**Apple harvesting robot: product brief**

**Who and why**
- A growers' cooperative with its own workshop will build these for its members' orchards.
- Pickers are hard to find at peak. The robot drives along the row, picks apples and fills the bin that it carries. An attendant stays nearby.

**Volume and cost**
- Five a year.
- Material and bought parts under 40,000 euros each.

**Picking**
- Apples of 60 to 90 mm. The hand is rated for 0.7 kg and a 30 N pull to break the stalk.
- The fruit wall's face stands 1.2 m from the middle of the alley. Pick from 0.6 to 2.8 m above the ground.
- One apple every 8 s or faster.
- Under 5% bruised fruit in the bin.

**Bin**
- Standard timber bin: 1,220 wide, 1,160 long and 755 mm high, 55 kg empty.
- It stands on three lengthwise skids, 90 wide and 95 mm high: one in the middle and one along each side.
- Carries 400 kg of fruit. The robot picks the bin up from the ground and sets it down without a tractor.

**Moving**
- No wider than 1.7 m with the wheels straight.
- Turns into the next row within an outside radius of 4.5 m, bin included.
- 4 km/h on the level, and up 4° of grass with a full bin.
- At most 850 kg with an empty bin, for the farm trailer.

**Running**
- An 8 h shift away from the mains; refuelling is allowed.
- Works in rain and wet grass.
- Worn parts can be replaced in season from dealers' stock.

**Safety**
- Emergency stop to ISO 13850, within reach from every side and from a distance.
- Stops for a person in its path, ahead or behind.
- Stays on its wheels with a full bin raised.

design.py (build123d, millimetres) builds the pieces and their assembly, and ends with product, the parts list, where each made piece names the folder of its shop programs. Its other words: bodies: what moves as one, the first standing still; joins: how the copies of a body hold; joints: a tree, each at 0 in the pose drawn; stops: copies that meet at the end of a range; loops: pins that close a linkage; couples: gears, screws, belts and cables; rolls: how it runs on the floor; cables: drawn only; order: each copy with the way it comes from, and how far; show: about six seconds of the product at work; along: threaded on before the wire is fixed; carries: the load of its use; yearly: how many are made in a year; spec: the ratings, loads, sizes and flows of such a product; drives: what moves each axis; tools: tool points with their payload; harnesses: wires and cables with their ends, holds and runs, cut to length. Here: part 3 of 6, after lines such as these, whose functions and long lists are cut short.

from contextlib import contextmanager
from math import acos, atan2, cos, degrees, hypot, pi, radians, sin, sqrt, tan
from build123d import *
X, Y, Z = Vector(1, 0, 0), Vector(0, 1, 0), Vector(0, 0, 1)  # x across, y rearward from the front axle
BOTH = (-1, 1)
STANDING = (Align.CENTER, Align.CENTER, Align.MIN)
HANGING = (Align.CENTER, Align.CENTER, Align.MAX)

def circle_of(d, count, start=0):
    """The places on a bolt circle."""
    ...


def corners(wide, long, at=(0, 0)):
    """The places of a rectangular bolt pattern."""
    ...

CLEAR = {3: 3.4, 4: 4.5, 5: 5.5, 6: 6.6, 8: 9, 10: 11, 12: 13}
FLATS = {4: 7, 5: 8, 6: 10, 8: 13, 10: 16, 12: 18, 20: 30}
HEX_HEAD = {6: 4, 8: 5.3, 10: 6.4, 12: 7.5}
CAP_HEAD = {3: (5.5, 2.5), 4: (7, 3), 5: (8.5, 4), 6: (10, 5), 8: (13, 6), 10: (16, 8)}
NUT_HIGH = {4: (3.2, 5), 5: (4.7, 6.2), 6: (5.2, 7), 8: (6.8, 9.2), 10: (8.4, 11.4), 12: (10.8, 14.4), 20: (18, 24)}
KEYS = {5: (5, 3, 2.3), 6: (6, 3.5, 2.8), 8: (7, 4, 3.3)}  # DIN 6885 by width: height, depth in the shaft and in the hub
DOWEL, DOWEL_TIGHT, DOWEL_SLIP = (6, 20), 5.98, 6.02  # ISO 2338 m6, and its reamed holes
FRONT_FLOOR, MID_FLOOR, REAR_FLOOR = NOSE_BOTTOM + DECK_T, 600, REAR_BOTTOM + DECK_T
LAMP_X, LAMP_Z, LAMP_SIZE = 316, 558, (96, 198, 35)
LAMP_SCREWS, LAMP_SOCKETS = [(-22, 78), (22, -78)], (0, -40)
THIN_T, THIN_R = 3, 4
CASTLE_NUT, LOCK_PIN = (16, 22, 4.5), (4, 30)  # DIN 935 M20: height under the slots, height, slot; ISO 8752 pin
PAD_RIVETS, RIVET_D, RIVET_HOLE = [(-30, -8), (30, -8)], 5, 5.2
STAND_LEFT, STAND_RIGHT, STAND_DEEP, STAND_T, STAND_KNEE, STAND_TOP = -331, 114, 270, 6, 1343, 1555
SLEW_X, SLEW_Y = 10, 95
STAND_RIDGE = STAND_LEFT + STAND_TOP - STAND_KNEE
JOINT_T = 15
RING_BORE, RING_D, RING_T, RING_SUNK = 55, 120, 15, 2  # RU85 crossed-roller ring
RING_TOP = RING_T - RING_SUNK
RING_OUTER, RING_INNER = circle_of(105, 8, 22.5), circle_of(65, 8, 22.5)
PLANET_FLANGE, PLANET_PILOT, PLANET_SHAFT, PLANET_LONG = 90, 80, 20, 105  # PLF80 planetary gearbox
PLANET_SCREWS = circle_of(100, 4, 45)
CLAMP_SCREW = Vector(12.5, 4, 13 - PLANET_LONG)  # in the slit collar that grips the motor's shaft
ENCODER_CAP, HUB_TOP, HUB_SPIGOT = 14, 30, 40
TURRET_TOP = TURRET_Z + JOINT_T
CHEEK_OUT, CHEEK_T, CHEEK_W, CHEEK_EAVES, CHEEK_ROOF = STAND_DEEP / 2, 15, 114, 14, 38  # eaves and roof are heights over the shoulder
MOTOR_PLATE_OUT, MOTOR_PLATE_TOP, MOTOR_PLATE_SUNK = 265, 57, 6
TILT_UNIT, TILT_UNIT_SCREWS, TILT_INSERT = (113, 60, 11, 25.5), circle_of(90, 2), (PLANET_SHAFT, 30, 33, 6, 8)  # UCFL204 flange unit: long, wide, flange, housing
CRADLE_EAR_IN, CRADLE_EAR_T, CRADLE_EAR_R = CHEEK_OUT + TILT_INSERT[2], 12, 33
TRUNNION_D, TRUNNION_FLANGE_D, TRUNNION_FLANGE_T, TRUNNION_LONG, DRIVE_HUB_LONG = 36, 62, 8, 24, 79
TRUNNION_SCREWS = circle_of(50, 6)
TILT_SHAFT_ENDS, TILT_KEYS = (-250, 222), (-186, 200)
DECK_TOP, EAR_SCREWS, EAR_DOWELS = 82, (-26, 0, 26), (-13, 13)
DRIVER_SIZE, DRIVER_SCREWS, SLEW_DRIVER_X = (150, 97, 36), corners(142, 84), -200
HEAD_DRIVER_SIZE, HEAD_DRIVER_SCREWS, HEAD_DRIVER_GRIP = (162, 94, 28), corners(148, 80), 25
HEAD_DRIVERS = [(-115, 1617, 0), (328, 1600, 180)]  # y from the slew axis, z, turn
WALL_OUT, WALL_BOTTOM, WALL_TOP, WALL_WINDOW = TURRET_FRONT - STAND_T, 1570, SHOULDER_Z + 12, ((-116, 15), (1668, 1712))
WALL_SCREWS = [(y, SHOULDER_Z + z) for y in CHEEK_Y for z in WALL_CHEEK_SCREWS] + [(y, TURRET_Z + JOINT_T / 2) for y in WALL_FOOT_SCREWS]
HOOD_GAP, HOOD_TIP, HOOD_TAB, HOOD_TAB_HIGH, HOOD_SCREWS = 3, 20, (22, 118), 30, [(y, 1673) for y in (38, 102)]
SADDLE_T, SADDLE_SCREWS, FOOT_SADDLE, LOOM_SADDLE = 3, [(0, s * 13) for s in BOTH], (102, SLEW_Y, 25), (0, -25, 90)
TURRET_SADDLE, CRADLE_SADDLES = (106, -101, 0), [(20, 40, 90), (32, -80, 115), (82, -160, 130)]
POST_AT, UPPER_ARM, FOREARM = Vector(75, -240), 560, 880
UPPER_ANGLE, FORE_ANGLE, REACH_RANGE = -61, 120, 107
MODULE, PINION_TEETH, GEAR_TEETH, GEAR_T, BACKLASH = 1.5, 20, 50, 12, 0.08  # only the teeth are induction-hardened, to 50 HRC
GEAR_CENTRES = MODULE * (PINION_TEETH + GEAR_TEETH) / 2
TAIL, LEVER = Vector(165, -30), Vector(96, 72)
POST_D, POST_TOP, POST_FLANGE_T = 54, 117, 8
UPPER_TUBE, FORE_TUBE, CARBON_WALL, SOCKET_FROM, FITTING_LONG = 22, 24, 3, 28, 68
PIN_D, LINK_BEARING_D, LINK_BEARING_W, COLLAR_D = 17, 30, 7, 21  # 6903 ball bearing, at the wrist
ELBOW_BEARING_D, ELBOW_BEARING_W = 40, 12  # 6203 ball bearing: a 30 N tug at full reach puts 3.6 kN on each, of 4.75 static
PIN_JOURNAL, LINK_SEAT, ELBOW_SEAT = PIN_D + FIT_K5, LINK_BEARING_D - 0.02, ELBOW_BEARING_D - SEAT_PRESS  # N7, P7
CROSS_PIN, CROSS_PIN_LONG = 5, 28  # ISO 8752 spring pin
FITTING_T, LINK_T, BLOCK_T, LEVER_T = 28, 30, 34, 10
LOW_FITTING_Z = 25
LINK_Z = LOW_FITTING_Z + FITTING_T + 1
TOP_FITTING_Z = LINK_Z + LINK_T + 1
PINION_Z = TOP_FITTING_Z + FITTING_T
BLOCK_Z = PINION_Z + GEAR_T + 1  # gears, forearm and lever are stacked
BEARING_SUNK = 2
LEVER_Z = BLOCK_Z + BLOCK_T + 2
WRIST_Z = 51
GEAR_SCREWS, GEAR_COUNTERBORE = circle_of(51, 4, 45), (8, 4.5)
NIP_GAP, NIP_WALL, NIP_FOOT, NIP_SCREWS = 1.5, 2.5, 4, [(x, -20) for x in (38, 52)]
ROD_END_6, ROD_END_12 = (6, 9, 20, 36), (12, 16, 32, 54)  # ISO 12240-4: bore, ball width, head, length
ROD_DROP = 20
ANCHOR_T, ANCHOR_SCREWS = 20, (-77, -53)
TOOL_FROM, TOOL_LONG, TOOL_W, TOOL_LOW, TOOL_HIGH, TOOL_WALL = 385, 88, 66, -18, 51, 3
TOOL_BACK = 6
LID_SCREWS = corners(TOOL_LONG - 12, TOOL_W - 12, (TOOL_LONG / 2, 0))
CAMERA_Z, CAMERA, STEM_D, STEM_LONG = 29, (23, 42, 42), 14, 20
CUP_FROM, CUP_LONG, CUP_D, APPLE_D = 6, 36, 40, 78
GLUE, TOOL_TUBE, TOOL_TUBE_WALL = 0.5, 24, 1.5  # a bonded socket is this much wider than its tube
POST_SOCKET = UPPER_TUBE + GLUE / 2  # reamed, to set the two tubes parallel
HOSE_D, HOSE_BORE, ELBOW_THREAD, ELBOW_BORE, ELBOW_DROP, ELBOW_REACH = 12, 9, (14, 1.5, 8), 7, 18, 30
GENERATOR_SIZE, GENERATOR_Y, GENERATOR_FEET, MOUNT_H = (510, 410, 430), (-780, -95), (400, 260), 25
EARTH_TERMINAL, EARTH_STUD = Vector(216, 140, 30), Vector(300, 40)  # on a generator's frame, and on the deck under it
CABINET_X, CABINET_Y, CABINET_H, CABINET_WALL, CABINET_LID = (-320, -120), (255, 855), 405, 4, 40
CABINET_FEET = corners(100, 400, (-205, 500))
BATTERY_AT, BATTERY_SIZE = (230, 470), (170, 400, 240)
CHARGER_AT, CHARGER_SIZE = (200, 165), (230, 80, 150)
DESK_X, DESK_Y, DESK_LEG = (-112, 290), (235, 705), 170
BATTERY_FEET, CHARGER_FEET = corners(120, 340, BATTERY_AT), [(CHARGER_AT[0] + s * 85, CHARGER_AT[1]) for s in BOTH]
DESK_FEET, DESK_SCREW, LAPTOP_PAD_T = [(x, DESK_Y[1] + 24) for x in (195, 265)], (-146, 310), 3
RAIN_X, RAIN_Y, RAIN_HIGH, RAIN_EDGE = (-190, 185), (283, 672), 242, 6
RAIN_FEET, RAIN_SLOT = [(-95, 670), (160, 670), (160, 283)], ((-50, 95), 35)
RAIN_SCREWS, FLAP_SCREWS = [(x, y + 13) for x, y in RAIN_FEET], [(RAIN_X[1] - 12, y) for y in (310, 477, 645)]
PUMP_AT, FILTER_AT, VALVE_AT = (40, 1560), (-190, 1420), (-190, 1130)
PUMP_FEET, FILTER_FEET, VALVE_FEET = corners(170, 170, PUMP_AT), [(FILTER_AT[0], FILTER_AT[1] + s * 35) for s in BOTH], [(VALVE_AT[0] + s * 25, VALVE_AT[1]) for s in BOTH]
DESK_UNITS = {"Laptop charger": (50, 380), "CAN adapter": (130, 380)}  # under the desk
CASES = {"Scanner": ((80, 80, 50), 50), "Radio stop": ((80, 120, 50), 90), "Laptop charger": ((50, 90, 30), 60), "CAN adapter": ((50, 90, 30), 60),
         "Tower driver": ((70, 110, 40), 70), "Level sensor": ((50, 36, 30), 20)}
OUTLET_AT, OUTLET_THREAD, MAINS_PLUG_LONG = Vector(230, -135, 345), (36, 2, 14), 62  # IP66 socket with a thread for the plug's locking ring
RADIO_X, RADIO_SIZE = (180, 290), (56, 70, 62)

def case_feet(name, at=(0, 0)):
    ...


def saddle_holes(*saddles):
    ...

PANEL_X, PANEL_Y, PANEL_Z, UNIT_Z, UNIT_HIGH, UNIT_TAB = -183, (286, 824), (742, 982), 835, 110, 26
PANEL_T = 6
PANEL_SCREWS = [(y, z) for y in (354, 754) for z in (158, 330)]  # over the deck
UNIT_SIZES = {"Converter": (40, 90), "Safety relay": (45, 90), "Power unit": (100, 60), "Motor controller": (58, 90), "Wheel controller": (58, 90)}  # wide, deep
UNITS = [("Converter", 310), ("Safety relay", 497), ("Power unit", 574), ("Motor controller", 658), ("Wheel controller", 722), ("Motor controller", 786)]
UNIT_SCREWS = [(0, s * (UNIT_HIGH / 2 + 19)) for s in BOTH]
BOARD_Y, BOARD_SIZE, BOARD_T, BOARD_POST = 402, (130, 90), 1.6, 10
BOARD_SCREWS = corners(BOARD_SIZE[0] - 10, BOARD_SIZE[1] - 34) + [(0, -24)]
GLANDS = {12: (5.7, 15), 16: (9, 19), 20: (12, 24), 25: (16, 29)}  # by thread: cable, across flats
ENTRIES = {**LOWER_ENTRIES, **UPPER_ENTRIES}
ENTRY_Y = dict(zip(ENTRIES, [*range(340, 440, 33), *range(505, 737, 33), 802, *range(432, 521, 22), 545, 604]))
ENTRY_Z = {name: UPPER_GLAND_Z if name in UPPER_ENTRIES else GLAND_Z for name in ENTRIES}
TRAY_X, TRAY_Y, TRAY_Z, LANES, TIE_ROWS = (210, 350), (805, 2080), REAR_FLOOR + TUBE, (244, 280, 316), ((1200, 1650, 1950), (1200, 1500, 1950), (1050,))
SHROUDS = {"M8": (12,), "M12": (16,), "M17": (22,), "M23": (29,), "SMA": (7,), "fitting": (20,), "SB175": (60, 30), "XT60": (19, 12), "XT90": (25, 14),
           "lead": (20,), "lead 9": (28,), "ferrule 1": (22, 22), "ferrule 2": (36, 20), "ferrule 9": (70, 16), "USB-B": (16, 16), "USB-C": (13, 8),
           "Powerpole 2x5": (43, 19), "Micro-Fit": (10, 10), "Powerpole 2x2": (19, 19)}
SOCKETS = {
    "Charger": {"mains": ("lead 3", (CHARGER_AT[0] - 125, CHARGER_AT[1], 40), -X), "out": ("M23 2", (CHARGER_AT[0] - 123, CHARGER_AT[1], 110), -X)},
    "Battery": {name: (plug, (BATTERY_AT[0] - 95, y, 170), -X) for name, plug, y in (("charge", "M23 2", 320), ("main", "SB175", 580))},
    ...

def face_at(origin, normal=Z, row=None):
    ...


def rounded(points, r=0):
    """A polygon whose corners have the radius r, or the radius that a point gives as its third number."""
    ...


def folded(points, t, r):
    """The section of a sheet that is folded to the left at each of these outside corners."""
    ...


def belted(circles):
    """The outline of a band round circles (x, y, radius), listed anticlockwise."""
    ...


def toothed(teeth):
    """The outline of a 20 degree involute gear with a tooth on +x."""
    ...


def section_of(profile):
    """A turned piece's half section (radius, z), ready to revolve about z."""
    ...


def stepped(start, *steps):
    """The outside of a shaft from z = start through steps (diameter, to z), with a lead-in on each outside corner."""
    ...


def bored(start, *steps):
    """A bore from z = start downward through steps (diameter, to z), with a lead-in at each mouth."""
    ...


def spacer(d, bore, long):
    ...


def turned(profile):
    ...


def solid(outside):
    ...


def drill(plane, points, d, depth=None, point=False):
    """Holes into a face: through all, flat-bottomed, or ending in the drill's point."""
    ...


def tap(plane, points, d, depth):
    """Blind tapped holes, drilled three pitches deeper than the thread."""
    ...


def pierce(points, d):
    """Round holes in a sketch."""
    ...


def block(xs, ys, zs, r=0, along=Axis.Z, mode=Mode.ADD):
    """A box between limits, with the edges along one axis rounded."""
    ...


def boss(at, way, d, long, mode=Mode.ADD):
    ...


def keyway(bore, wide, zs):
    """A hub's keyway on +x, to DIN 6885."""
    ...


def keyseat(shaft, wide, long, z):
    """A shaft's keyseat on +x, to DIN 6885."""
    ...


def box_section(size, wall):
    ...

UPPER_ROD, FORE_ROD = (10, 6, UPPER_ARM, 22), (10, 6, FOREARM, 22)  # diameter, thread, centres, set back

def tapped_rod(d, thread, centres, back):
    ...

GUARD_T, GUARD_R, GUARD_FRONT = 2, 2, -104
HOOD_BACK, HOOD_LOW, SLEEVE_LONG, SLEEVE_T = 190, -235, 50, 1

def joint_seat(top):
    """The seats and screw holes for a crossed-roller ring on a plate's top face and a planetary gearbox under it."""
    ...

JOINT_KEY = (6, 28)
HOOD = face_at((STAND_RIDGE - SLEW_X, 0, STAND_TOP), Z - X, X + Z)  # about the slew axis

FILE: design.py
def make_turret_hood():  # carries the stand's slope on up to the head; x runs up the slope from the stand's ridge
    up_slope = lambda x: (x - HOOD.origin.X) * sqrt(2)
    low, corner, rise = (HOOD_GAP + THIN_T) * sqrt(2), up_slope(WALL_OUT) - THIN_T, HOOD_TAB_HIGH / sqrt(2)
    driver, beside = up_slope(WALL_OUT - HEAD_DRIVER_SIZE[2]) - 2 * HOOD_GAP, HEAD_DRIVERS[0][0] + HEAD_DRIVER_SIZE[0] / 2 + HOOD_GAP
    high = corner - THIN_R
    with BuildPart() as part:
        with BuildSketch():
            add(rounded([(low, -CHEEK_OUT, 4), (low + HOOD_TIP, -CHEEK_OUT, 4), (driver, beside, 4), (high, beside), (high, CHEEK_OUT), (low, CHEEK_OUT, 4)]))
            pierce([(low + 30, y) for y in (-25, 95)] + [(low + 95, 95)], 6)
        extrude(amount=-THIN_T)
        with BuildSketch(Plane.XZ.offset(-HOOD_TAB[1])):
            add(folded([(high, -THIN_T), (corner, -THIN_T), (corner + rise, rise - THIN_T)], THIN_T, THIN_R))
        extrude(amount=HOOD_TAB[1] - HOOD_TAB[0])
        drill(Plane(HOOD.location.inverse() * Plane.YZ.location), HOOD_SCREWS, CLEAR[5])
    return part.part


def make_hood_gusset():  # closes the hood's far end
    foot, wall, under = STAND_TOP + HOOD_GAP, SLEW_X + WALL_OUT, STAND_TOP - STAND_RIDGE - THIN_T * sqrt(2)
    toe, peak = foot + 4 - under, wall - 6
    with BuildPart() as part:
        with BuildSketch(Plane.XZ):
            add(rounded([(toe, foot), (wall, foot), (wall, peak + under), (peak, peak + under), (toe, toe + under)]))
        extrude(amount=THIN_T)
    return part.part


def ear_hub(long):
    return stepped(-CRADLE_EAR_T, (TRUNNION_D - 0.1, 0), (TRUNNION_FLANGE_D, TRUNNION_FLANGE_T), (TRUNNION_D, long)) + bored(long, (PLANET_SHAFT, -CRADLE_EAR_T))


TRUNNION, DRIVE_HUB = ear_hub(TRUNNION_LONG), ear_hub(DRIVE_HUB_LONG)
TILT_SHAFT = solid(stepped(TILT_SHAFT_ENDS[0], (PLANET_SHAFT - 0.04, TILT_SHAFT_ENDS[1])))  # h9, as set-screw units ask


def keyed_hub(profile, long):
    with BuildPart() as part:
        revolve(section_of(profile), Axis.Z)
        drill(Plane.XY, TRUNNION_SCREWS, CLEAR[6])
        keyway(PLANET_SHAFT, JOINT_KEY[0], (-CRADLE_EAR_T, long))
    return part.part


def make_trunnion():
    return keyed_hub(TRUNNION, TRUNNION_LONG)


def make_drive_hub():  # couples the gearbox to the rear ear and the tilt shaft
    return keyed_hub(DRIVE_HUB, DRIVE_HUB_LONG)


def make_tilt_shaft():
    with BuildPart() as part:
        revolve(section_of(TILT_SHAFT), Axis.Z)
        for z in TILT_KEYS:
            keyseat(PLANET_SHAFT, *JOINT_KEY, z)
    return part.part


def make_tilt_bearing():
    long, wide, flange, high = TILT_UNIT
    (right, _), (left, _) = TILT_UNIT_SCREWS
    with BuildPart() as part:
        with BuildSketch():
            add(belted([(left, 0, long / 2 + left), (0, 0, wide / 2), (right, 0, long / 2 - right), (0, 0, wide / 2)]))
        extrude(amount=flange)
        fillet(part.edges().group_by(Axis.Z)[-1], 1.5)
        Cylinder(wide / 2 - 2, high, align=STANDING)
        fillet(part.edges().group_by(Axis.Z)[-1], 4)
        drill(Plane.XY, [(0, 0)], TILT_INSERT[1] + 0.1)
        drill(Plane.XY, TILT_UNIT_SCREWS, 12)
    return part.part


def make_cradle_ear():
    top, half = DECK_TOP - JOINT_T, 42
    flare = atan2(half, top) - acos(sqrt(1 - CRADLE_EAR_R**2 / (half**2 + top**2)))
    heel = Vector(CRADLE_EAR_R, 0).rotate(Axis.Z, -degrees(flare))
    with BuildPart() as part:
        with BuildSketch():
            with BuildLine():
                Polyline(heel, (half, top), (-half, top), (-heel.X, heel.Y))
                ThreePointArc((-heel.X, heel.Y), (0, -CRADLE_EAR_R), heel)
            make_face()
            pierce([(0, 0)], TRUNNION_D)
            pierce(TRUNNION_SCREWS, 6)
        extrude(amount=CRADLE_EAR_T)
        head = face_at((0, top, CRADLE_EAR_T / 2), Y, X)
        tap(head, [(x, 0) for x in EAR_SCREWS], 6, 17)
        drill(head, [(x, 0) for x in EAR_DOWELS], DOWEL_TIGHT, DOWEL[1] / 2 + 2, point=True)
    return part.part


DECK_SCREWS, DECK_DOWELS = [[(x, s * (CRADLE_EAR_IN + CRADLE_EAR_T / 2)) for x in row for s in BOTH] for row in (EAR_SCREWS, EAR_DOWELS)]
ANCHOR_AT = POST_AT + TAIL


def make_cradle_deck():
    near, far, tail = POST_AT.Y - 68, MOTOR_PLATE_OUT - CHEEK_T - 5, ANCHOR_AT.X - 36
    outline = [(-104, near), (tail - 20, near), (tail, -288), (tail, -256, 8), (142, -256, 8), (142, -190), (54, -106), (54, far), (-92, far), (-132, 170), (-124, 118),
               (-26, 122), (-26, -158), (-114, -228), (-134, -290)]
    with BuildPart() as part:
        with BuildSketch():
            add(rounded(outline, 14))
            pierce(DECK_SCREWS, CLEAR[6])
            pierce(DECK_DOWELS, DOWEL_SLIP)
            pierce(saddle_holes(*CRADLE_SADDLES), 4)
            pierce([ANCHOR_AT + X * x for x in ANCHOR_SCREWS], CLEAR[8])
            pierce(corners(42, 30, (-76, 150)) + [(x, -262) for x in (-105, -60)], CLEAR[6])  # spare holes in the horns
        extrude(amount=-JOINT_T)
        joint_seat(face_at(POST_AT, Z, X))
    return part.part


def head_driver_seats():
    """The two drives on the wall's outer face, about the slew axis."""
    return [face_at((WALL_OUT, y, z), -X, -Y).location * Rot(0, 0, turn) for y, z, turn in HEAD_DRIVERS]


def make_driver_plate():  # the head's wall toward the trees
    (y0, z0, _), (y1, z1, _) = HEAD_DRIVERS
    long, high, notch = HEAD_DRIVER_SIZE[0] / 2, HEAD_DRIVER_SIZE[1] / 2, 35
    on_wall = lambda points: [tuple((at * Pos(p[:2])).position)[1:] for at in head_driver_seats() for p in points]
    below = [(y0 - long, WALL_BOTTOM), (-notch, WALL_BOTTOM), (-notch, TURRET_TOP + 8), (notch, TURRET_TOP + 8), (notch, WALL_BOTTOM), (y1 - long, WALL_BOTTOM),
             (y1 - long, z1 - high), (y1 + long, z1 - high)]
    above = [(y1 + long, z1 + high), (y1 - long, z1 + high), (y1 - long, z1 + 20), (CHEEK_OUT, z1 + 20), (CHEEK_OUT, WALL_TOP), (-CHEEK_OUT, WALL_TOP),
             (-CHEEK_OUT, z0 + high), (y0 - long, z0 + high)]
    (left, right), (sill, head) = WALL_WINDOW
    with BuildPart() as part:
        with BuildSketch(Plane.YZ):
            add(rounded(below + above, 4))
            add(rounded([(left, sill), (right, sill), (right, head), (left, head)], 6), mode=Mode.SUBTRACT)
            pierce(on_wall(HEAD_DRIVER_SCREWS), 4)
            for plug, mouth, way in SOCKETS["Head driver"].values():
                pierce(on_wall([mouth]), SHROUDS[plug.split()[0]][0] + 1)
            pierce(WALL_SCREWS, CLEAR[5])
            pierce(HOOD_SCREWS, 5)
        extrude(amount=-STAND_T)
    return part.part


def make_ring_outer():
    with BuildPart() as part:
        revolve(section_of([(40.1, 0), (RING_D / 2, 0), (RING_D / 2, RING_T), (40.1, RING_T), (40.1, 12), (44.6, 7.5), (40.1, 3)]), Axis.Z)
        with Locations(Plane.XY.offset(RING_T)), Locations(*RING_OUTER):
            CounterBoreHole(CLEAR[5] / 2, 4.75, 5.4)
    return part.part


def make_ring_inner():
    with BuildPart() as part:
        revolve(section_of([(RING_BORE / 2, 0), (39, 0), (39, 1.95), (44.55, 7.5), (39, 13.05), (39, RING_T), (RING_BORE / 2, RING_T)]), Axis.Z)
        drill(Plane.XY, RING_INNER, 5)
    return part.part


def make_planetary(servo):  # its output flange lies on z = 0
    flange, pilot, pcd, shaft, long = servo
    half, adapter = PLANET_FLANGE / 2, max(flange, 70) / 2
    with BuildPart() as part:
        block((-half, half), (-half, half), (-12, 0), 8)
        boss((0, 0, 3), -Z, PLANET_PILOT - 0.03, PLANET_LONG - 17)
        block((-adapter, adapter), (-adapter, adapter), (-PLANET_LONG, 20 - PLANET_LONG), 6)
        drill(Plane.XY, PLANET_SCREWS, 6, 12)
        drill(Plane.XY.offset(3), [(0, 0)], 25.1, 20)
        drill(Plane.XY.offset(-15), [(0, 0)], 60.1, 50)
        back = face_at((0, 0, -PLANET_LONG), -Z, X)
        drill(back, [(0, 0)], 34.1, 45)
        drill(back, [(0, 0)], pilot, 4)
        drill(back, circle_of(pcd, 4, 45), 5, 14)
        boss(CLAMP_SCREW, Y, 7, adapter, Mode.SUBTRACT)
    return part.part


def make_planet_carrier():
    with BuildPart() as part:
        revolve(section_of(solid(stepped(-50, (60, -15.05), (25, 4), (PLANET_SHAFT - 0.02, 40)))), Axis.Z)
        keyseat(PLANET_SHAFT, *JOINT_KEY, 23)
    return part.part


def make_sun_shaft(servo):
    with BuildPart() as part:
        revolve(section_of(solid(stepped(6 - PLANET_LONG, (34, -64.95), (50, -50.5)))), Axis.Z)
        drill(face_at((0, 0, -PLANET_LONG), -Z), [(0, 0)], servo[3], 34)
        block((0, 18), (-0.75, 0.75), (-PLANET_LONG, 21 - PLANET_LONG), mode=Mode.SUBTRACT)
        block((0, 18), (-18, 18), (20 - PLANET_LONG, 21.5 - PLANET_LONG), mode=Mode.SUBTRACT)
        for way, d, long in ((Y, 6, 14), (-Y, CLEAR[3], CLAMP_SCREW.Y), (-Y, 3, 20)):
            boss(CLAMP_SCREW, way, d, long, Mode.SUBTRACT)
    return part.part


def make_servo(name, servo):  # stator, brake and encoder in their case; its flange lies on z = 0
    flange, pilot, pcd, shaft, long = servo
    half = flange / 2
    with BuildPart() as part:
        boss((0, 0, 0), -Z, flange - 8, long)
        fillet(part.edges().group_by(Axis.Z)[0], 5)
        block((-half, half), (-half, half), (ENCODER_CAP - long, 0), 6)
        with Locations(*[(x, y, -8) for x, y in corners(flange, flange)]):
            Box(flange + 11 - pcd / sqrt(2), flange + 11 - pcd / sqrt(2), long, align=HANGING, mode=Mode.SUBTRACT)
        for z in (-20, ENCODER_CAP + 22 - long):
            extrude(Plane.XY.offset(z) * box_section(flange + 2, 2), 1.5, mode=Mode.SUBTRACT)  # joints of the end shields
        boss((0, 0, 0), Z, pilot - 0.03, 3)
        drill(Plane.XY, circle_of(pcd, 4, 45), CLEAR[5], 8)
        drill(Plane.XY.offset(3), [(0, 0)], shaft + 0.1, long - 10)
        drill(Plane.XY.offset(-18), [(0, 0)], half + 1, long - 55)
        sockets(name)
    return part.part


def make_rotor(servo):
    flange, pilot, pcd, shaft, long = servo
    return turned(solid(stepped(15 - long, (shaft, 37.05 - long), (flange / 2, -18.05), (shaft, 30))))


# ---------------------------------------------------------------- links and tool

SHOULDER_POST = stepped(-8, (RING_BORE - 0.03, RING_TOP), (78, RING_TOP + POST_FLANGE_T), (POST_D, POST_TOP)) + bored(POST_TOP, (28, 27), (PLANET_SHAFT, -8))
TUBE_LEVELS = [z + FITTING_T / 2 for z in (LOW_FITTING_Z, TOP_FITTING_Z)]


def make_shoulder_post():
    with BuildPart() as part:
        revolve(section_of(SHOULDER_POST), Axis.Z)
        drill(Plane.XY, RING_INNER, CLEAR[5])
        drill(Plane.YZ, [(0, z) for z in TUBE_LEVELS], POST_SOCKET)
        keyway(PLANET_SHAFT, JOINT_KEY[0], (-8, 27))
    return part.part


def tube(d, wall, start, end):
    with BuildPart() as part:
        with BuildSketch(Plane.YZ.offset(start)):
            Circle(d / 2)
            Circle(d / 2 - wall, mode=Mode.SUBTRACT)
        extrude(amount=end - start)
    return part.part


def make_upper_tube():
    return tube(UPPER_TUBE, CARBON_WALL, 3 - POST_D / 2, UPPER_ARM - SOCKET_FROM)


def make_forearm_tube():
    return tube(FORE_TUBE, CARBON_WALL, SOCKET_FROM, FOREARM - SOCKET_FROM)


def make_tool_tube():  # it is the vacuum line too
    return tube(TOOL_TUBE, TOOL_TUBE_WALL, WRIST_SOCKET, TOOL_FROM)


def fitting_outline(head, neck, long):
    """A round head about the pin, with a neck along x for the tube."""
    side = [(-head, head, head), (0.3 * head, head, head), (head + 12, neck, 10), (long, neck, 2)]
    return rounded([(x, -y, r) for x, y, r in side] + side[::-1])


def bearing_seats(d, deep, thick):
    """A seat from each face, with a shoulder between them that holds the piece on its bearings both ways."""
    drill(Plane.XY, [(0, 0)], round(d) - 4)
    for face in (Plane.XY.reverse(), Plane.XY.offset(thick)):
        drill(face, [(0, 0)], d, deep)


def make_elbow_fitting():
    with BuildPart() as part:
        with BuildSketch():
            add(rounded([(-15, -15, 15), (FITTING_LONG, -15, 2), (FITTING_LONG, 15, 2), (-15, 15, 15)]))
            pierce([(0, 0)], PIN_D)
        extrude(amount=FITTING_T)
        drill(Plane.YZ.offset(FITTING_LONG), [(0, FITTING_T / 2)], UPPER_TUBE + GLUE, FITTING_LONG - SOCKET_FROM, point=True)
        drill(Plane.XZ, [(0, FITTING_T / 2)], CROSS_PIN)
    return part.part


def make_elbow_link():
    with BuildPart() as part:
        with BuildSketch():
            add(belted([(-GEAR_CENTRES, 0, 17), (0, 0, 26), (TAIL.X, TAIL.Y, 9), (0, 0, 26)]))
            pierce([(-GEAR_CENTRES, 0)], PIN_D)
            pierce([TAIL], CLEAR[6])
        extrude(amount=LINK_T)
        bearing_seats(ELBOW_SEAT, ELBOW_BEARING_W, LINK_T)
        drill(Plane.XZ, [(-GEAR_CENTRES, LINK_T / 2)], CROSS_PIN)
        tap(Plane.XY.offset(LINK_T), NIP_SCREWS, 4, 10)
    return part.part


def forearm_end(head, bore, wide):
    with BuildPart() as part:
        extrude(fitting_outline(head, 16, FITTING_LONG), BLOCK_T)
        bearing_seats(bore, wide + BEARING_SUNK, BLOCK_T)
        drill(Plane.YZ.offset(FITTING_LONG), [(0, BLOCK_T / 2)], FORE_TUBE + GLUE, FITTING_LONG - SOCKET_FROM, point=True)
    return part.part


def make_forearm_block():  # at the wrist
    return forearm_end(22, LINK_SEAT, LINK_BEARING_W)


def make_elbow_block():
    with BuildPart() as part:
        add(forearm_end(31, ELBOW_SEAT, ELBOW_BEARING_W))
        tap(Plane.XY.reverse(), GEAR_SCREWS, 4, 10)
    return part.part


WRIST_SOCKET, WRIST_LONG, PORT_X = 46, 86, 29


def make_wrist_block():
    with BuildPart() as part:
        with BuildSketch():
            add(rounded([(-16, -16, 16), (WRIST_LONG, -16, 2), (WRIST_LONG, 16, 2), (-16, 16, 16)]))
            pierce([(0, 0)], PIN_D)
        extrude(amount=BLOCK_T)
        end = Plane.YZ.offset(WRIST_LONG)
        drill(end, [(0, BLOCK_T / 2)], TOOL_TUBE + GLUE, WRIST_LONG - WRIST_SOCKET, point=True)
        drill(end, [(0, BLOCK_T / 2)], 10, WRIST_LONG - PORT_X, point=True)  # air passage
        drill(Plane.XY.reverse(), [(PORT_X, 0)], ELBOW_THREAD[0] - ELBOW_THREAD[1], BLOCK_T / 2 + 6, point=True)
        drill(Plane.XY.reverse(), [(PORT_X, 0)], ELBOW_THREAD[0], ELBOW_THREAD[2] + 2.5)
        drill(Plane.XZ, [(0, BLOCK_T / 2)], CROSS_PIN)
    return part.part


PINION_TIP, GEAR_TIP = [MODULE * (teeth / 2 + 1) for teeth in (PINION_TEETH, GEAR_TEETH)]
PINION_SHAFT = solid(stepped(LOW_FITTING_Z, (PIN_JOURNAL, PINION_Z)) + [(PINION_TIP, z) for z in (PINION_Z, PINION_Z + GEAR_T)])
PINION_SHAFT[3:5] = [(PIN_JOURNAL / 2, PINION_Z)]
GEAR_SPIGOT = ELBOW_BEARING_D / 2 - 0.04
FOREARM_GEAR = [(GEAR_TIP, -GEAR_T), (GEAR_TIP, 0), (GEAR_SPIGOT, 0), (GEAR_SPIGOT, BEARING_SUNK)] + bored(BEARING_SUNK, (ELBOW_BEARING_D - 4, -GEAR_T))


def make_pinion_shaft():
    with BuildPart() as part:
        revolve(section_of(PINION_SHAFT), Axis.Z)
        extrude(toothed(PINION_TEETH), PINION_Z + GEAR_T, dir=Z, mode=Mode.INTERSECT)
        drill(Plane.XZ, [(0, z) for z in TUBE_LEVELS], CROSS_PIN)
    return part.part


# The gear's screw holes are turned from its first tooth so that it meshes with the pinion in the folded pose.
GEAR_PHASE = (-UPPER_ANGLE * PINION_TEETH / GEAR_TEETH + 180 / GEAR_TEETH - FORE_ANGLE) % (360 / GEAR_TEETH)

def make_forearm_gear():
    with BuildPart() as part:
        revolve(section_of(FOREARM_GEAR), Axis.Z)
        extrude(toothed(GEAR_TEETH), GEAR_T, both=True, mode=Mode.INTERSECT)
        under = face_at((0, 0, -GEAR_T), -Z, X.rotate(Axis.Z, -GEAR_PHASE))
        drill(under, GEAR_SCREWS, CLEAR[4])
        drill(under, GEAR_SCREWS, *GEAR_COUNTERBORE)
    return part.part


def make_nip_guard():  # keeps fingers and twigs out of the elbow's gears
    foot, low, roof, gear = LINK_Z + LINK_T, PINION_Z + 1, BLOCK_Z + 1, (-GEAR_CENTRES, 0)
    wheels = (((0, 0), PINION_TIP + NIP_GAP), (gear, GEAR_TIP + NIP_GAP))
    with BuildPart() as part:
        for at, r in wheels:
            boss((*at, low), Z, 2 * (r + NIP_WALL), roof + NIP_WALL - low)
        split(bisect_by=Plane.YZ.offset(14 - GEAR_CENTRES))
        with BuildSketch(Plane.XZ.offset(17)):
            add(rounded([(-8, foot), (32, foot), (32, foot + NIP_FOOT), (8, roof), (-8, roof)]))
        extrude(amount=7)
        block((20, 58), (-26, -14), (foot, foot + NIP_FOOT), 3)
        for at, r in wheels:
            drill(Plane.XY.offset(roof), [at], 2 * r, roof - PINION_Z + 1)
        drill(Plane.XY, [gear], 2 * (GEAR_TIP - 5))
        drill(Plane.XY, NIP_SCREWS, CLEAR[4])
    return part.part


def pivot_pin(foot, top):
    """Pinned in its link below the collar and in its lever at the top; the forearm's bearings ride between."""
    return solid(stepped(foot, (PIN_JOURNAL, top), (COLLAR_D, BLOCK_Z + BEARING_SUNK), (PIN_JOURNAL, LEVER_Z + LEVER_T + 1)))


ELBOW_PIN, WRIST_PIN = pivot_pin(LINK_Z, LINK_Z + LINK_T), pivot_pin(WRIST_Z, WRIST_Z + BLOCK_T)
LEVER_ANGLE = degrees(atan2(LEVER.Y, LEVER.X))


def cross_drilled(profile, z):
    with BuildPart() as part:
        revolve(section_of(profile), Axis.Z)
        drill(Plane.XZ, [(0, z)], CROSS_PIN)
        drill(face_at((0, 0, LEVER_Z + LEVER_T / 2), Y.rotate(Axis.Z, LEVER_ANGLE)), [(0, 0)], CROSS_PIN)
    return part.part


def make_elbow_pin():
    return cross_drilled(ELBOW_PIN, LINK_Z + LINK_T / 2)


def make_wrist_pin():
    return cross_drilled(WRIST_PIN, WRIST_Z + BLOCK_T / 2)


def make_level_lever():
    with BuildPart() as part:
        with BuildSketch():
            add(belted([(0, 0, 15), (LEVER.length, 0, 9)]))
            pierce([(0, 0)], PIN_D)
            pierce([(LEVER.length, 0)], CLEAR[6])
        extrude(amount=LEVER_T)
        drill(Plane.XZ, [(0, LEVER_T / 2)], CROSS_PIN)
    return part.part


PIN_GAPS = (LINK_T - 2 * ELBOW_BEARING_W, BLOCK_T - 2 * (LINK_BEARING_W + BEARING_SUNK), LEVER_Z - BLOCK_Z - BLOCK_T + BEARING_SUNK)
LINK_SPACER, BLOCK_SPACER, LEVER_SPACER = [spacer(COLLAR_D, PIN_D + 0.2, long) for long in PIN_GAPS]
ROD_SPACER = spacer(12, 6.2, ROD_DROP)
ANCHOR_HIGH = LINK_Z - ROD_END_6[1]


def make_link_spacer():
    return turned(LINK_SPACER)


def make_block_spacer():
    return turned(BLOCK_SPACER)


def make_lever_spacer():
    return turned(LEVER_SPACER)


def make_rod_spacer():
    return turned(ROD_SPACER)


def make_rod_anchor():  # a dog-leg from the deck's tail up to the rod end; y is up
    outline = [(-88, 0), (-34, 0), (9, ANCHOR_HIGH - 22, 8), (9, ANCHOR_HIGH, 2), (-9, ANCHOR_HIGH, 2), (-44, 16, 10), (-88, 16, 4)]
    with BuildPart() as part:
        with BuildSketch():
            add(rounded(outline))
        extrude(amount=ANCHOR_T)
        drill(Plane.XZ, [(x, ANCHOR_T / 2) for x in ANCHOR_SCREWS], 8)
        tap(face_at((0, ANCHOR_HIGH, ANCHOR_T / 2), Y), [(0, 0)], 6, 13)
    return part.part


def make_upper_rod():
    return tapped_rod(*UPPER_ROD)


def make_forearm_rod():
    return tapped_rod(*FORE_ROD)


CAMERA_X = TOOL_LONG - TOOL_WALL - CAMERA[0]
CAMERA_SCREWS = [(CAMERA_X + CAMERA[0] / 2 - 4, CAMERA_Z + dz) for dz in (-10, 10)]


def make_tool_housing():  # x runs toward the fruit
    half, wall = TOOL_W / 2, TOOL_WALL
    with BuildPart() as part:
        block((0, TOOL_LONG), (-half, half), (TOOL_LOW, TOOL_HIGH), 5)
        block((TOOL_BACK, TOOL_LONG - wall), (wall - half, half - wall), (TOOL_LOW + wall, TOOL_HIGH), 2, mode=Mode.SUBTRACT)
        for x, y in LID_SCREWS:
            boss((x, y, TOOL_LOW), Z, 9, TOOL_HIGH - TOOL_LOW)
        block((CAMERA_X, TOOL_LONG - 12), (-half, -CAMERA[1] / 2), (CAMERA_Z - 16, CAMERA_Z + 16))  # the camera's pad
        boss((-24, 0, 0), X, 34, 24)
        boss((0, 0, 0), X, STEM_D, TOOL_LONG + STEM_LONG)
        with Locations(face_at((TOOL_LONG + STEM_LONG - 5, 0, 0), X)):
            Cone(STEM_D / 2 + 0.7, STEM_D / 2, 5, align=STANDING)  # the barb that keeps the cup
        drill(Plane.YZ, [(0, 0)], TOOL_TUBE + 0.4, 24)
        drill(Plane.YZ, [(0, 0)], HOSE_BORE)
        block((TOOL_LONG - wall, TOOL_LONG), (-17, 17), (CAMERA_Z - 4, CAMERA_Z + 16), 4, Axis.X, Mode.SUBTRACT)  # the camera's window
        drill(Plane.YZ.offset(TOOL_BACK), [(0, CAMERA_Z)], 16, TOOL_BACK)  # for the camera's plug
        drill(Plane.XZ.offset(half), CAMERA_SCREWS, CLEAR[3], half)
        drill(Plane.XY.offset(TOOL_HIGH), LID_SCREWS, 2.3, 10)
        with Locations(*[(x, half, TOOL_HIGH - 11) for x in (20, 28, 36, 44, 52)]):
            Box(3, 2 * wall, 14, mode=Mode.SUBTRACT)  # vents
    return part.part


def make_tool_lid():
    with BuildPart() as part:
        block((0, TOOL_LONG), (-TOOL_W / 2, TOOL_W / 2), (0, TOOL_WALL), 5)
        drill(Plane.XY, LID_SCREWS, CLEAR[3])
    return part.part


def make_tool_camera():
    deep, wide, high = CAMERA
    with BuildPart() as part:
        block((CAMERA_X, CAMERA_X + deep), (-wide / 2, wide / 2), (CAMERA_Z - high / 2, CAMERA_Z + high / 2), 6, Axis.X)
        drill(Plane.YZ.offset(CAMERA_X + deep), [(s * 9, CAMERA_Z + 6) for s in BOTH], 10, 1)
        drill(Plane.XZ.offset(wide / 2), CAMERA_SCREWS, 3, 6)
        block((CAMERA_X, CAMERA_X + 6.5), (-4.2, 4.2), (CAMERA_Z - 1.3, CAMERA_Z + 1.3), 1.2, Axis.X, Mode.SUBTRACT)  # USB-C socket
    return part.part


BARB_Z = STEM_LONG - CUP_FROM
CUP_INSIDE = [(STEM_D / 2, 0), (STEM_D / 2, BARB_Z - 5), (STEM_D / 2 + 0.7, BARB_Z - 5), (STEM_D / 2, BARB_Z), (STEM_D / 2, BARB_Z + 3), (CUP_D / 2, CUP_LONG)]
CUP_OUTSIDE = [(STEM_D / 2 + 2.5, 0), (STEM_D / 2 + 2.8, BARB_Z + 2), (CUP_D / 2 + 1.5, CUP_LONG)]


def make_suction_cup():
    return turned(CUP_OUTSIDE + CUP_INSIDE[::-1])


def make_cup_clip():  # as crimped, it squeezes the cup's neck behind the barb
    bore = STEM_D + 4.4
    with BuildPart() as part:
        boss((0, 0, 1), Z, bore + 1.2, 7)
        block((0, bore / 2 + 3), (-2, 2), (1, 8))
        drill(Plane.XY, [(0, 0)], bore)
    return part.part


def make_apple():
    with BuildPart() as part:
        Sphere(APPLE_D / 2)
        with Locations(*[(0, 0, s * (APPLE_D / 2 + 6)) for s in BOTH]):
            Sphere(14, mode=Mode.SUBTRACT)
    return part.part


# ---------------------------------------------------------------- standard parts


def hexagon(flats):
    return rounded(circle_of(flats / cos(pi / 6), 6))


def make_bolt(d, long):
    with BuildPart() as part:
        extrude(hexagon(FLATS[d]), HEX_HEAD[d])
        Cylinder(d / 2, long, align=HANGING)
    return part.part


def make_screw(d, long):
    head, key = CAP_HEAD[d]
    with BuildPart() as part:
        Cylinder(head / 2, d, align=STANDING)
        Cylinder(d / 2, long, align=HANGING)
        extrude(Plane.XY.offset(d) * hexagon(key), -0.55 * d, mode=Mode.SUBTRACT)
    return part.part


def make_button_screw(d, long):
    with BuildPart() as part:
        revolve(section_of([(0, -long), (d / 2, -long), (d / 2, 0), (0.95 * d, 0), (0.95 * d, 0.1 * d), (0.6 * d, 0.55 * d, 0.4 * d), (0, 0.55 * d)]), Axis.Z)
        extrude(Plane.XY.offset(0.55 * d) * hexagon(0.6 * d), -0.35 * d, mode=Mode.SUBTRACT)
    return part.part


def make_rivet(grip):  # as set, with a head at each end
    head = [(RIVET_D / 2, 0), (4.4, 0), (3.6, 1.5), (2, 2.6), (0, 3)]
    return turned([(r, -grip - z) for r, z in head[::-1]] + head)


def make_set_screw(d, long):
    with BuildPart() as part:
        Cylinder(d / 2, long, align=HANGING)
        extrude(hexagon(d / 2), -d / 2, mode=Mode.SUBTRACT)
    return part.part


def make_flange_bolt(d, long):
    with BuildPart() as part:
        add(make_bolt(d, long))
        Cylinder(1.1 * d, 0.2 * d, align=STANDING)
    return part.part


def make_spring_pin(d, long):  # as driven in, with its slit closed
    return turned(stepped(0, (d + 0.04, long)) + [(0.3 * d, long), (0.3 * d, 0)])


def make_dowel(d, long):
    return turned(solid(stepped(0, (d, long))))


def make_castle_nut():
    body, high, slot = CASTLE_NUT
    with BuildPart() as part:
        extrude(hexagon(FLATS[20]), body)
        Cylinder(14, high, align=STANDING)
        Hole(10)
        with Locations(*[Pos(0, 0, body) * Rot(0, 0, angle) for angle in (30, 90, 150)]):
            Box(FLATS[20], slot, high, align=STANDING, mode=Mode.SUBTRACT)
    return part.part


def make_lid_screw():
    return turned([(0, -9.5), (0.3, -9.5), (1.45, -7.2), (1.45, 0), (2.75, 0), (2.75, 2.4, 1), (0, 2.4)])


def make_nut(d):
    body, high = NUT_HIGH[d]
    with BuildPart() as part:
        extrude(hexagon(FLATS[d]), body)
        Cylinder(0.44 * FLATS[d], high, align=STANDING)
        Hole(d / 2)
    return part.part


def make_thin_nut(d):
    with BuildPart() as part:
        extrude(hexagon(FLATS[d]), d / 2)
        Hole(d / 2)
    return part.part


def make_key(wide, long):  # it lies along x on z = 0
    with BuildPart() as part:
        with BuildSketch():
            SlotOverall(long, wide)
        extrude(amount=KEYS[wide][0])
    return part.part


# ---------------------------------------------------------------- bought equipment


def row_of(way):
    return X if abs(way.Z) > 0.5 else Z


def sockets(piece):
    for plug, mouth, way in SOCKETS[piece].values():
        size = SHROUDS.get(plug) or SHROUDS[plug.split()[0]]
        with Locations(face_at(mouth, way, row_of(way))):
            for less, deep, mode in ((0, 14, Mode.ADD), (3, 1, Mode.SUBTRACT)):
                if len(size) == 1:
                    Cylinder((size[0] - less) / 2, deep, align=HANGING, mode=mode)
                else:
                    Box(size[0] - less, size[1] - less, deep, align=HANGING, mode=mode)


def make_generator_frame():
    wide, deep, high = GENERATOR_SIZE
    x, y = wide / 2 - 12, deep / 2 - 12
    with BuildPart() as part:
        for s in BOTH:
            loop = (Plane.YZ.offset(s * x) * rounded([(-y, 12), (y, 12), (y, high - 12), (-y, high - 12)], 45)).outer_wire()
            add(Solid.sweep(Face(Wire.make_circle(12, face_at(loop @ 0, loop % 0))), loop))
        for s in BOTH:
            for z in (12, high - 12):
                boss((-x, s * (y - 58), z), X, 20, 2 * x)
            block((-x, x), (s * GENERATOR_FEET[1] / 2 - 24, s * GENERATOR_FEET[1] / 2 + 24), (1, 30))
        block((-x, x), (-y - 6, -y + 2), (255, 340))
        for screw in corners(2 * x - 30, 55, (0, 298)):
            boss((screw[0], -y - 6, screw[1]), -Y, 14, 6)
        drill(Plane.XY.reverse(), corners(*GENERATOR_FEET), 8, 20)
        boss(EARTH_TERMINAL, Z, 6, 10)
    return part.part


def make_generator_engine():
    with BuildPart() as part:
        block((-130, 130), (-150, 150), (30, 200), 25, Axis.X)
        boss((130, -20, 160), X, 230, 70)  # recoil starter and alternator
        block((200, 230), (-160, 160), (190, 375), 10, Axis.X)  # outlet panel
        block((-60, 60), (-110, 30), (200, 335))
        for z in range(215, 320, 18):
            block((-75, 75), (-125, 45), (z, z + 5))  # cooling fins
        block((-235, -130), (-155, 155), (70, 335), 20, Axis.X)  # silencer guard
        with Locations(*[(-235, y, z) for y in (-70, 70) for z in range(105, 310, 32)]):
            Box(8, 105, 12, mode=Mode.SUBTRACT)
        block((-235, -223), (-60, 60), (312, 328), 4, Axis.X, Mode.SUBTRACT)  # hand grip
        boss(OUTLET_AT, X, OUTLET_THREAD[0], OUTLET_THREAD[2])
    return part.part


def make_mains_plug():
    d, pitch, deep = OUTLET_THREAD
    return turned([(0, deep), (d / 2, deep), (d / 2, 0), (22, 0), (22, 20), (17, 22), (15, 45), (8, 50), (7, MAINS_PLUG_LONG), (0, MAINS_PLUG_LONG)])


def make_generator_tank():
    with BuildPart() as part:
        block((-185, 185), (-180, 180), (335, 406), 16, Axis.X)
        block((-112, 112), (-180, -174), (335, 388), mode=Mode.SUBTRACT)
        boss((0, 0, 406), Z, 70, 20)
        with Locations(*[Pos(s * 150, -180, z) * Rot(0, s * 35, 0) for s in BOTH for z in (358, 376)]):
            Box(44, 6, 6, mode=Mode.SUBTRACT)
    return part.part


def make_generator_shield():
    front = -GENERATOR_SIZE[1] / 2 + 6
    with BuildPart() as part:
        block((-175, 175), (front - 8, front), (306, 344), 3, Axis.X)
    return part.part


def make_generator_mount():  # rubber between a stud and a tapped plate
    return turned([(0, 13), (4, 13), (4, 0), (20, 0), (20, MOUNT_H), (4, MOUNT_H), (4, MOUNT_H + 16), (0, MOUNT_H + 16)])


def make_lamp():
    wide, high, deep = LAMP_SIZE
    with BuildPart() as part:
        block((-wide / 2, wide / 2), (-deep, 0), (-high / 2, high / 2), 8, Axis.Y)
        with Locations(*[(0, -deep, z) for z in range(-60, 61, 15)]):
            Box(wide - 16, 3, 3, mode=Mode.SUBTRACT)  # ribs of the lens
        with Locations(*[(x, -deep, 0) for x in range(-30, 31, 15)]):
            Box(3, 3, 123, mode=Mode.SUBTRACT)
        with Locations(Plane.XZ.offset(deep)), Locations(*LAMP_SCREWS):
            CounterBoreHole(CLEAR[5] / 2, 6, 8)
        sockets("Lamp")
    return part.part


def footed(at, size, feet, r=8):
    """A unit's case on its tapped feet."""
    block((at[0] - size[0] / 2, at[0] + size[0] / 2), (at[1] - size[1] / 2, at[1] + size[1] / 2), (0, size[2]), r)
    drill(Plane.XY.offset(16), feet, 8, 16)


def make_battery():
    with BuildPart() as part:
        footed(BATTERY_AT, BATTERY_SIZE, BATTERY_FEET)
        sockets("Battery")
    return part.part


def make_charger():
    with BuildPart() as part:
        footed(CHARGER_AT, CHARGER_SIZE, CHARGER_FEET)
        with Locations(*[(CHARGER_AT[0], CHARGER_AT[1] + y, CHARGER_SIZE[2]) for y in range(-28, 29, 14)]):
            Box(CHARGER_SIZE[0], 7, 30, mode=Mode.SUBTRACT)
        sockets("Charger")
    return part.part


def make_vacuum_pump():
    with BuildPart() as part:
        with Locations(PUMP_AT):
            add(turned([(0, 0), (145, 0), (145, 440), (155, 440), (155, 470), (140, 470), (135, 600, 30), (0, 600)]))
        block((PUMP_AT[0] - 130, PUMP_AT[0] + 20), (PUMP_AT[1] - 25, PUMP_AT[1] + 25), (560, 645), 18, Axis.Y)
        drill(Plane.XY.offset(16), PUMP_FEET, 8, 16)
        sockets("Vacuum pump")
    return part.part


def make_vacuum_filter():
    with BuildPart() as part:
        with Locations(FILTER_AT):
            add(turned([(0, 0), (55, 0), (55, 230), (62, 230), (62, 300, 15), (0, 300)]))
        drill(Plane.XY.offset(16), FILTER_FEET, 8, 16)
        sockets("Vacuum filter")
    return part.part


def make_vacuum_valve():
    with BuildPart() as part:
        footed(VALVE_AT, (80, 50, 70), VALVE_FEET, 4)
        boss((*VALVE_AT, 70), Z, 40, 50)
        sockets("Vacuum valve")
    return part.part


def make_cased_unit(name):
    size = CASES[name][0]
    with BuildPart() as part:
        Box(*size, align=STANDING)
        fillet(part.edges().filter_by(Axis.Z), 6)
        if name == "Scanner":
            revolve(section_of(solid([(30, size[2]), (37, 85), (37, 95)])), Axis.Z)  # window and cap
        elif name == "Radio stop":
            boss((0, 40, size[2]), Z, 10, 280)  # aerial
        elif name == "Level sensor":
            drill(Plane.YZ.offset(size[0] / 2), [(0, size[2] / 2)], 20, 1)  # lens
        drill(Plane.XY.reverse(), case_feet(name), 5, 13)
        sockets(name)
    return part.part


LID_BOLTS = [(y, z) for y in (CABINET_Y[0] + 15, CABINET_Y[1] - 15) for z in (130, CABINET_H - 30)]  # the lower pair stands clear of the truss


def make_cabinet():
    (x0, x1), (y0, y1), wall = CABINET_X, CABINET_Y, CABINET_WALL
    with BuildPart() as part:
        block((x0 + CABINET_LID, x1), CABINET_Y, (0, CABINET_H), 10, Axis.X)
        block((x0, x1 - wall), (y0 + wall, y1 - wall), (wall, CABINET_H - wall), 6, Axis.X, Mode.SUBTRACT)
        for y, z in LID_BOLTS:
            boss((x0 + CABINET_LID, y, z), X, 24, 30)
        drill(Plane.YZ.offset(x0 + CABINET_LID + 20), LID_BOLTS, 6, 20)
        for foot in CABINET_FEET:
            boss(foot, Z, 22, 20)
        drill(Plane.XY.offset(16), CABINET_FEET, 8, 16)
        boss((*DESK_SCREW, CABINET_H), -Z, 18, 20)
        drill(Plane.XY.offset(CABINET_H), [DESK_SCREW], 6, 16)
        for y, z in PANEL_SCREWS:
            boss((PANEL_X + PANEL_T, y, z), X, 16, x1 - wall - PANEL_X - PANEL_T)
        drill(Plane.YZ.offset(PANEL_X + PANEL_T + 16), PANEL_SCREWS, 6, 16)
        for name, d in ENTRIES.items():
            drill(Plane.YZ.offset(x1), [(ENTRY_Y[name], ENTRY_Z[name] - MID_FLOOR)], d, wall)
    return part.part


def make_cabinet_lid():
    x0, (y0, y1) = CABINET_X[0], CABINET_Y
    with BuildPart() as part:
        block((x0, x0 + CABINET_LID), CABINET_Y, (0, CABINET_H), 10, Axis.X)
        chamfer(part.faces().sort_by(Axis.X)[0].edges(), 8)
        block((x0 + CABINET_WALL, x0 + CABINET_LID), (y0 + 26, y1 - 26), (12, CABINET_H - 12), 6, Axis.X, Mode.SUBTRACT)
        drill(Plane.YZ, LID_BOLTS, CLEAR[6])
        drill(Plane.YZ.offset(x0 + 22), LID_BOLTS, 12, 22)
    return part.part


def unit_seat(y):
    return face_at((PANEL_X, y, UNIT_Z), -X, -Y)


def make_mounting_plate():
    with BuildPart() as part:
        block((PANEL_X, PANEL_X + PANEL_T), PANEL_Y, PANEL_Z, 5, Axis.X)
        drill(Plane.YZ, [(y, MID_FLOOR + z) for y, z in PANEL_SCREWS], CLEAR[6])
        drill(unit_seat(BOARD_Y), BOARD_SCREWS, 3)
        for name, y in UNITS:
            drill(unit_seat(y), UNIT_SCREWS, 4)
    return part.part


def make_cabinet_unit(name):  # its back lies on z = 0
    (wide, deep), half = UNIT_SIZES[name], UNIT_HIGH / 2
    with BuildPart() as part:
        block((-wide / 2, wide / 2), (-half, half), (0, deep), 3)
        block((-14, 14), (-half - UNIT_TAB, half + UNIT_TAB), (0, 4), 4)
        drill(Plane.XY, UNIT_SCREWS, CLEAR[4])
        if name == "Power unit":
            for s in BOTH:
                boss((s * 24, -24, deep), Z, 42, 32)  # contactors
            with Locations(*[(x, 28, deep) for x in range(-40, 41, 16)]):
                Box(9, 30, 14, align=STANDING)  # fuses
        else:
            with Locations(*[(0, y, deep) for y in range(-40, 41, 10)]):
                Box(wide - 14, 4, 6, mode=Mode.SUBTRACT)
        sockets(name)
    return part.part


def make_interface_board():
    with BuildPart() as part:
        Box(*BOARD_SIZE, BOARD_T, align=STANDING)
        drill(Plane.XY, BOARD_SCREWS, 3.2)
    return part.part


def make_gland(d):
    cable, flats = GLANDS[d]
    with BuildPart() as part:
        revolve(section_of([(d / 2 - 2, -8), (d / 2, -8), (d / 2, 6), (flats / 2 - 0.2, 6), (flats / 2 - 0.2, 20), (flats / 2 - 2.5, 24), (cable / 2, 24), (cable / 2, 12), (d / 2 - 2, 12)]), Axis.Z)
        with BuildSketch(Plane.XY, Plane.XY.offset(7), Plane.XY.offset(11)):
            add(hexagon(flats))
            Circle(d / 2 - 1, mode=Mode.SUBTRACT)
        extrude(amount=4)
    return part.part


def make_tie_mount():  # the cable runs along x
    with BuildPart() as part:
        block((-12, 12), (-12, 12), (0, 2), 2)
        block((-5, 5), (-3, 3), (2, 5))
        block((-3, 3), (-3, 3), (2, 3.6), mode=Mode.SUBTRACT)
    return part.part


def make_tie_saddle():  # the cable runs along x
    with BuildPart() as part:
        block((-8, 8), (-18, 18), (0, SADDLE_T), 4)
        block((-8, 8), (-4, 4), (SADDLE_T, SADDLE_T + 4))
        block((-4.5, 4.5), (-4, 4), (SADDLE_T, SADDLE_T + 2), mode=Mode.SUBTRACT)
        drill(Plane.XY, SADDLE_SCREWS, CLEAR[4])
    return part.part


def make_cable_tray():
    (x0, x1), (y0, y1) = TRAY_X, TRAY_Y
    with BuildPart() as part:
        with BuildSketch(Plane.XZ.offset(-y1)):
            add(folded([(x0, 20), (x0, 0), (x1, 0), (x1, 20)], THIN_T, THIN_R))
        extrude(amount=y1 - y0)
        with BuildSketch():
            with Locations(*[(x + s * 9, y) for x, rows in zip(LANES, TIE_ROWS) for s in BOTH for y in rows]):
                SlotOverall(30, 6, rotation=90)
        extrude(amount=THIN_T, mode=Mode.SUBTRACT)
    return part.part


def make_stop_button():
    with BuildPart() as part:
        revolve(section_of([(0, -40), (11, -40), (11, 0), (14.5, 0), (14.5, 12), (9, 12), (9, 20), (20, 20), (20, 36, 10), (0, 36)]), Axis.Z)
        sockets("Stop button")
    return part.part


def make_hose_elbow():  # push-in fitting; the hose leaves toward -x
    d, pitch, long = ELBOW_THREAD
    with BuildPart() as part:
        boss((0, 0, 0), Z, d, long)
        extrude(hexagon(19), -6)
        boss((0, 0, -6), -Z, 19, ELBOW_DROP + 4)
        boss((0, 0, -ELBOW_DROP), -X, 18, ELBOW_REACH)
        boss((0, 0, long), -Z, HOSE_BORE + 0.5, long + ELBOW_DROP + 5, Mode.SUBTRACT)
        boss((0, 0, -ELBOW_DROP), -X, ELBOW_BORE, ELBOW_REACH, Mode.SUBTRACT)
    return part.part


def make_laptop_desk():
    (x0, x1), (y0, y1) = DESK_X, DESK_Y
    top = CABINET_H + THIN_T
    with BuildPart() as part:
        with BuildSketch(Plane.YZ.offset(DESK_LEG)):
            add(folded([(y1, top / 2), (y1, top), (y1 - 20, top)], THIN_T, THIN_R))
            add(folded([(y1 - THIN_T, top / 2), (y1 - THIN_T, 0), (y1 + 40, 0)], THIN_T, THIN_R))
        extrude(amount=x1 - DESK_LEG)
        block((x0 - 60, x1), (y0 + 40, y1 - 12), (CABINET_H, top))
        drill(Plane.XY, DESK_FEET, CLEAR[8])
        drill(Plane.XY, [DESK_SCREW], CLEAR[6])
        drill(Plane.XY, [foot for unit in DESK_UNITS.items() for foot in case_feet(*unit)], CLEAR[5])
        drill(Plane.XY, RAIN_SCREWS, CLEAR[5])
    return part.part


def make_laptop_cover():  # open toward the keys, and slotted at both ends for the cables
    (x0, x1), (y0, y1), bend = RAIN_X, RAIN_Y, GUARD_T + GUARD_R + 3
    with BuildPart() as part:
        with BuildSketch(Plane.YZ.offset(x0 + bend)):
            add(folded([(y1, RAIN_EDGE), (y1, RAIN_HIGH), (y0, RAIN_HIGH), (y0, RAIN_EDGE)], GUARD_T, GUARD_R))
        extrude(amount=x1 - x0 - bend)
        with BuildSketch(Plane.XZ.offset(bend - y1)):
            add(folded([(x0 + bend, RAIN_HIGH), (x0, RAIN_HIGH), (x0, RAIN_EDGE)], GUARD_T, GUARD_R))
        extrude(amount=y1 - y0 - 2 * bend)
        for x, y in RAIN_FEET:
            with BuildSketch(Plane.YZ.offset(x - 20)):
                add(folded([(y, 30), (y, 0), (y + 22, 0)], GUARD_T, GUARD_R))
            extrude(amount=40)
        block(RAIN_SLOT[0], (y0 - 1, y1 + 1), (0, RAIN_SLOT[1]), mode=Mode.SUBTRACT)
        drill(Plane.XY.offset(GUARD_T), RAIN_SCREWS, CLEAR[5], GUARD_T)
        drill(Plane.XY.offset(RAIN_HIGH), FLAP_SCREWS, CLEAR[5], GUARD_T)
    return part.part


def make_cover_flap():  # hangs over the cover's open side
    out, top = RAIN_X[1] + GUARD_R + SLEEVE_T, RAIN_HIGH + SLEEVE_T
    with BuildPart() as part:
        with BuildSketch(Plane.XZ.offset(-RAIN_Y[1])):
            add(folded([(out, RAIN_EDGE), (out, top), (RAIN_X[1] - 25, top)], SLEEVE_T, GUARD_R))
        extrude(amount=RAIN_Y[1] - RAIN_Y[0])
        drill(Plane.XY, FLAP_SCREWS, CLEAR[5])
    return part.part


def make_laptop_pad():
    with BuildPart() as part:
        block((20, 220), (-50, 50), (-LAPTOP_PAD_T, 0))
    return part.part


def make_laptop():  # its hinge lies along y
    with BuildPart() as part:
        block((0, 235), (-170, 170), (0, 18), 8)
        with Locations(Pos(4, 0, 12) * Rot(0, -22, 0)):
            Box(7, 338, 232, align=STANDING)
        block((30, 140), (-145, 145), (17, 18), 3, mode=Mode.SUBTRACT)
    return part.part


def make_radio(name):
    with BuildPart() as part:
        Box(*RADIO_SIZE, align=STANDING)
        fillet(part.edges().filter_by(Axis.Z), 6)
        drill(Plane.XY.reverse(), [(0, 0)], 6, 14)
        sockets(name)
    return part.part


def make_aerial(lean):
    with BuildPart() as part:
        boss((0, 0, -10), Z, 6, 10)  # the 1/4-36 thread of an SMA socket
        boss((0, 0, 0), Z, 12, 28)
        with Locations((0, 0, 28)):
            Sphere(7)
        with Locations(Pos(0, 0, 28) * Rot(0, lean, 0)):
            Cone(5.5, 3.5, 180, align=STANDING)
    return part.part


def make_servo_driver():  # its back lies on z = 0
    long, high, deep = DRIVER_SIZE
    with BuildPart() as part:
        block((-long / 2, long / 2), (-high / 2, high / 2), (0, 4), 3)
        block((14 - long / 2, long / 2 - 14), (-high / 2, high / 2), (4, deep), 3)
        with Locations(*[(0, y, deep) for y in range(-30, 31, 10)]):
            Box(80, 4, 4, mode=Mode.SUBTRACT)
        drill(Plane.XY, DRIVER_SCREWS, CLEAR[4])
        sockets("Servo driver")
    return part.part


def make_head_driver():  # its back lies on z = 0, and its sockets stand through the wall
    long, high, deep = HEAD_DRIVER_SIZE
    with BuildPart() as part:
        block((-long / 2, long / 2), (-high / 2, high / 2), (0, deep), 4)
        chamfer(part.edges().group_by(Axis.Z)[-1], 1.5)
        with Locations((0, 0, deep)), GridLocations(0, 10, 1, 8):
            Box(92, 5, 10, mode=Mode.SUBTRACT)
        drill(Plane.XY, HEAD_DRIVER_SCREWS, CLEAR[4])
        drill(Plane.XY.offset(deep), HEAD_DRIVER_SCREWS, 8, deep - HEAD_DRIVER_GRIP)
        sockets("Head driver")
    return part.part


# ---------------------------------------------------------------- assembly: places, bodies, joins and order

PLACES, BODIES, JOINS, ORDER = {}, {"frame": []}, [], []
JOINTS, LOOPS, COUPLES, DRIVES, STOPS, WHEELS = [], [], [], [], [], []
BENCHES, ENTRY, DECK_ENTRY, HEAD_LEADS = [ORDER], {}, {}, {}


def seat(at, way=Z, row=None):
    return face_at(at, way, row).location


def spot(at, point=(0, 0, 0)):
    return (at * Pos(point)).position


def aim(at, way=Z):
    return spot(at, way) - at.position


def listed(vector):
    return [round(v, 4) for v in Vector(vector)]


def place(piece, at=Location(), body="frame"):
    PLACES.setdefault(piece, []).append(at)
    name = f"{piece}-{len(PLACES[piece])}"
    BODIES.setdefault(body, []).append(name)
    return name


def step(names, way, travel, then=None):
    way = Vector(way).normalized()
    BENCHES[-1].append({"put": list(names), **({"from": listed(way), "travel": travel} if then is None else {"path": [listed(way * travel), listed(then)]})})
    return names


def put(piece, at=Location(), body="frame", way=Z, travel=60, then=None):
    """Places one copy, which comes in along its own direction "way"."""
    return step([place(piece, at, body)], aim(at, way), travel, then)[0]


@contextmanager
def bench(name, way, travel, then=None):
    """What is built aside and then fitted as one."""
    BENCHES.append([])
    yield
    ORDER.append({"group": name, "steps": BENCHES.pop()})
    step(["@" + name], way, travel, then)


def join(how, one, *others):
    JOINS.extend([one, other, how] for other in others)
    return one


def fasten(screw, seats, body="frame", grip=None, reach=2, then=None):
    """Screws on these seats: with a locknut behind each if a grip is given, else with medium threadlocker."""
    size, long = screw.split()[-1].split("x")
    names = [put(screw, at, body, Z, float(long) + 2) for at in seats]
    for at in seats if grip else ():
        put("Locknut " + size, at * Pos(0, 0, -grip) * Rot(180, 0, 0), body, Z, float(long) - grip + reach, then)
    return names
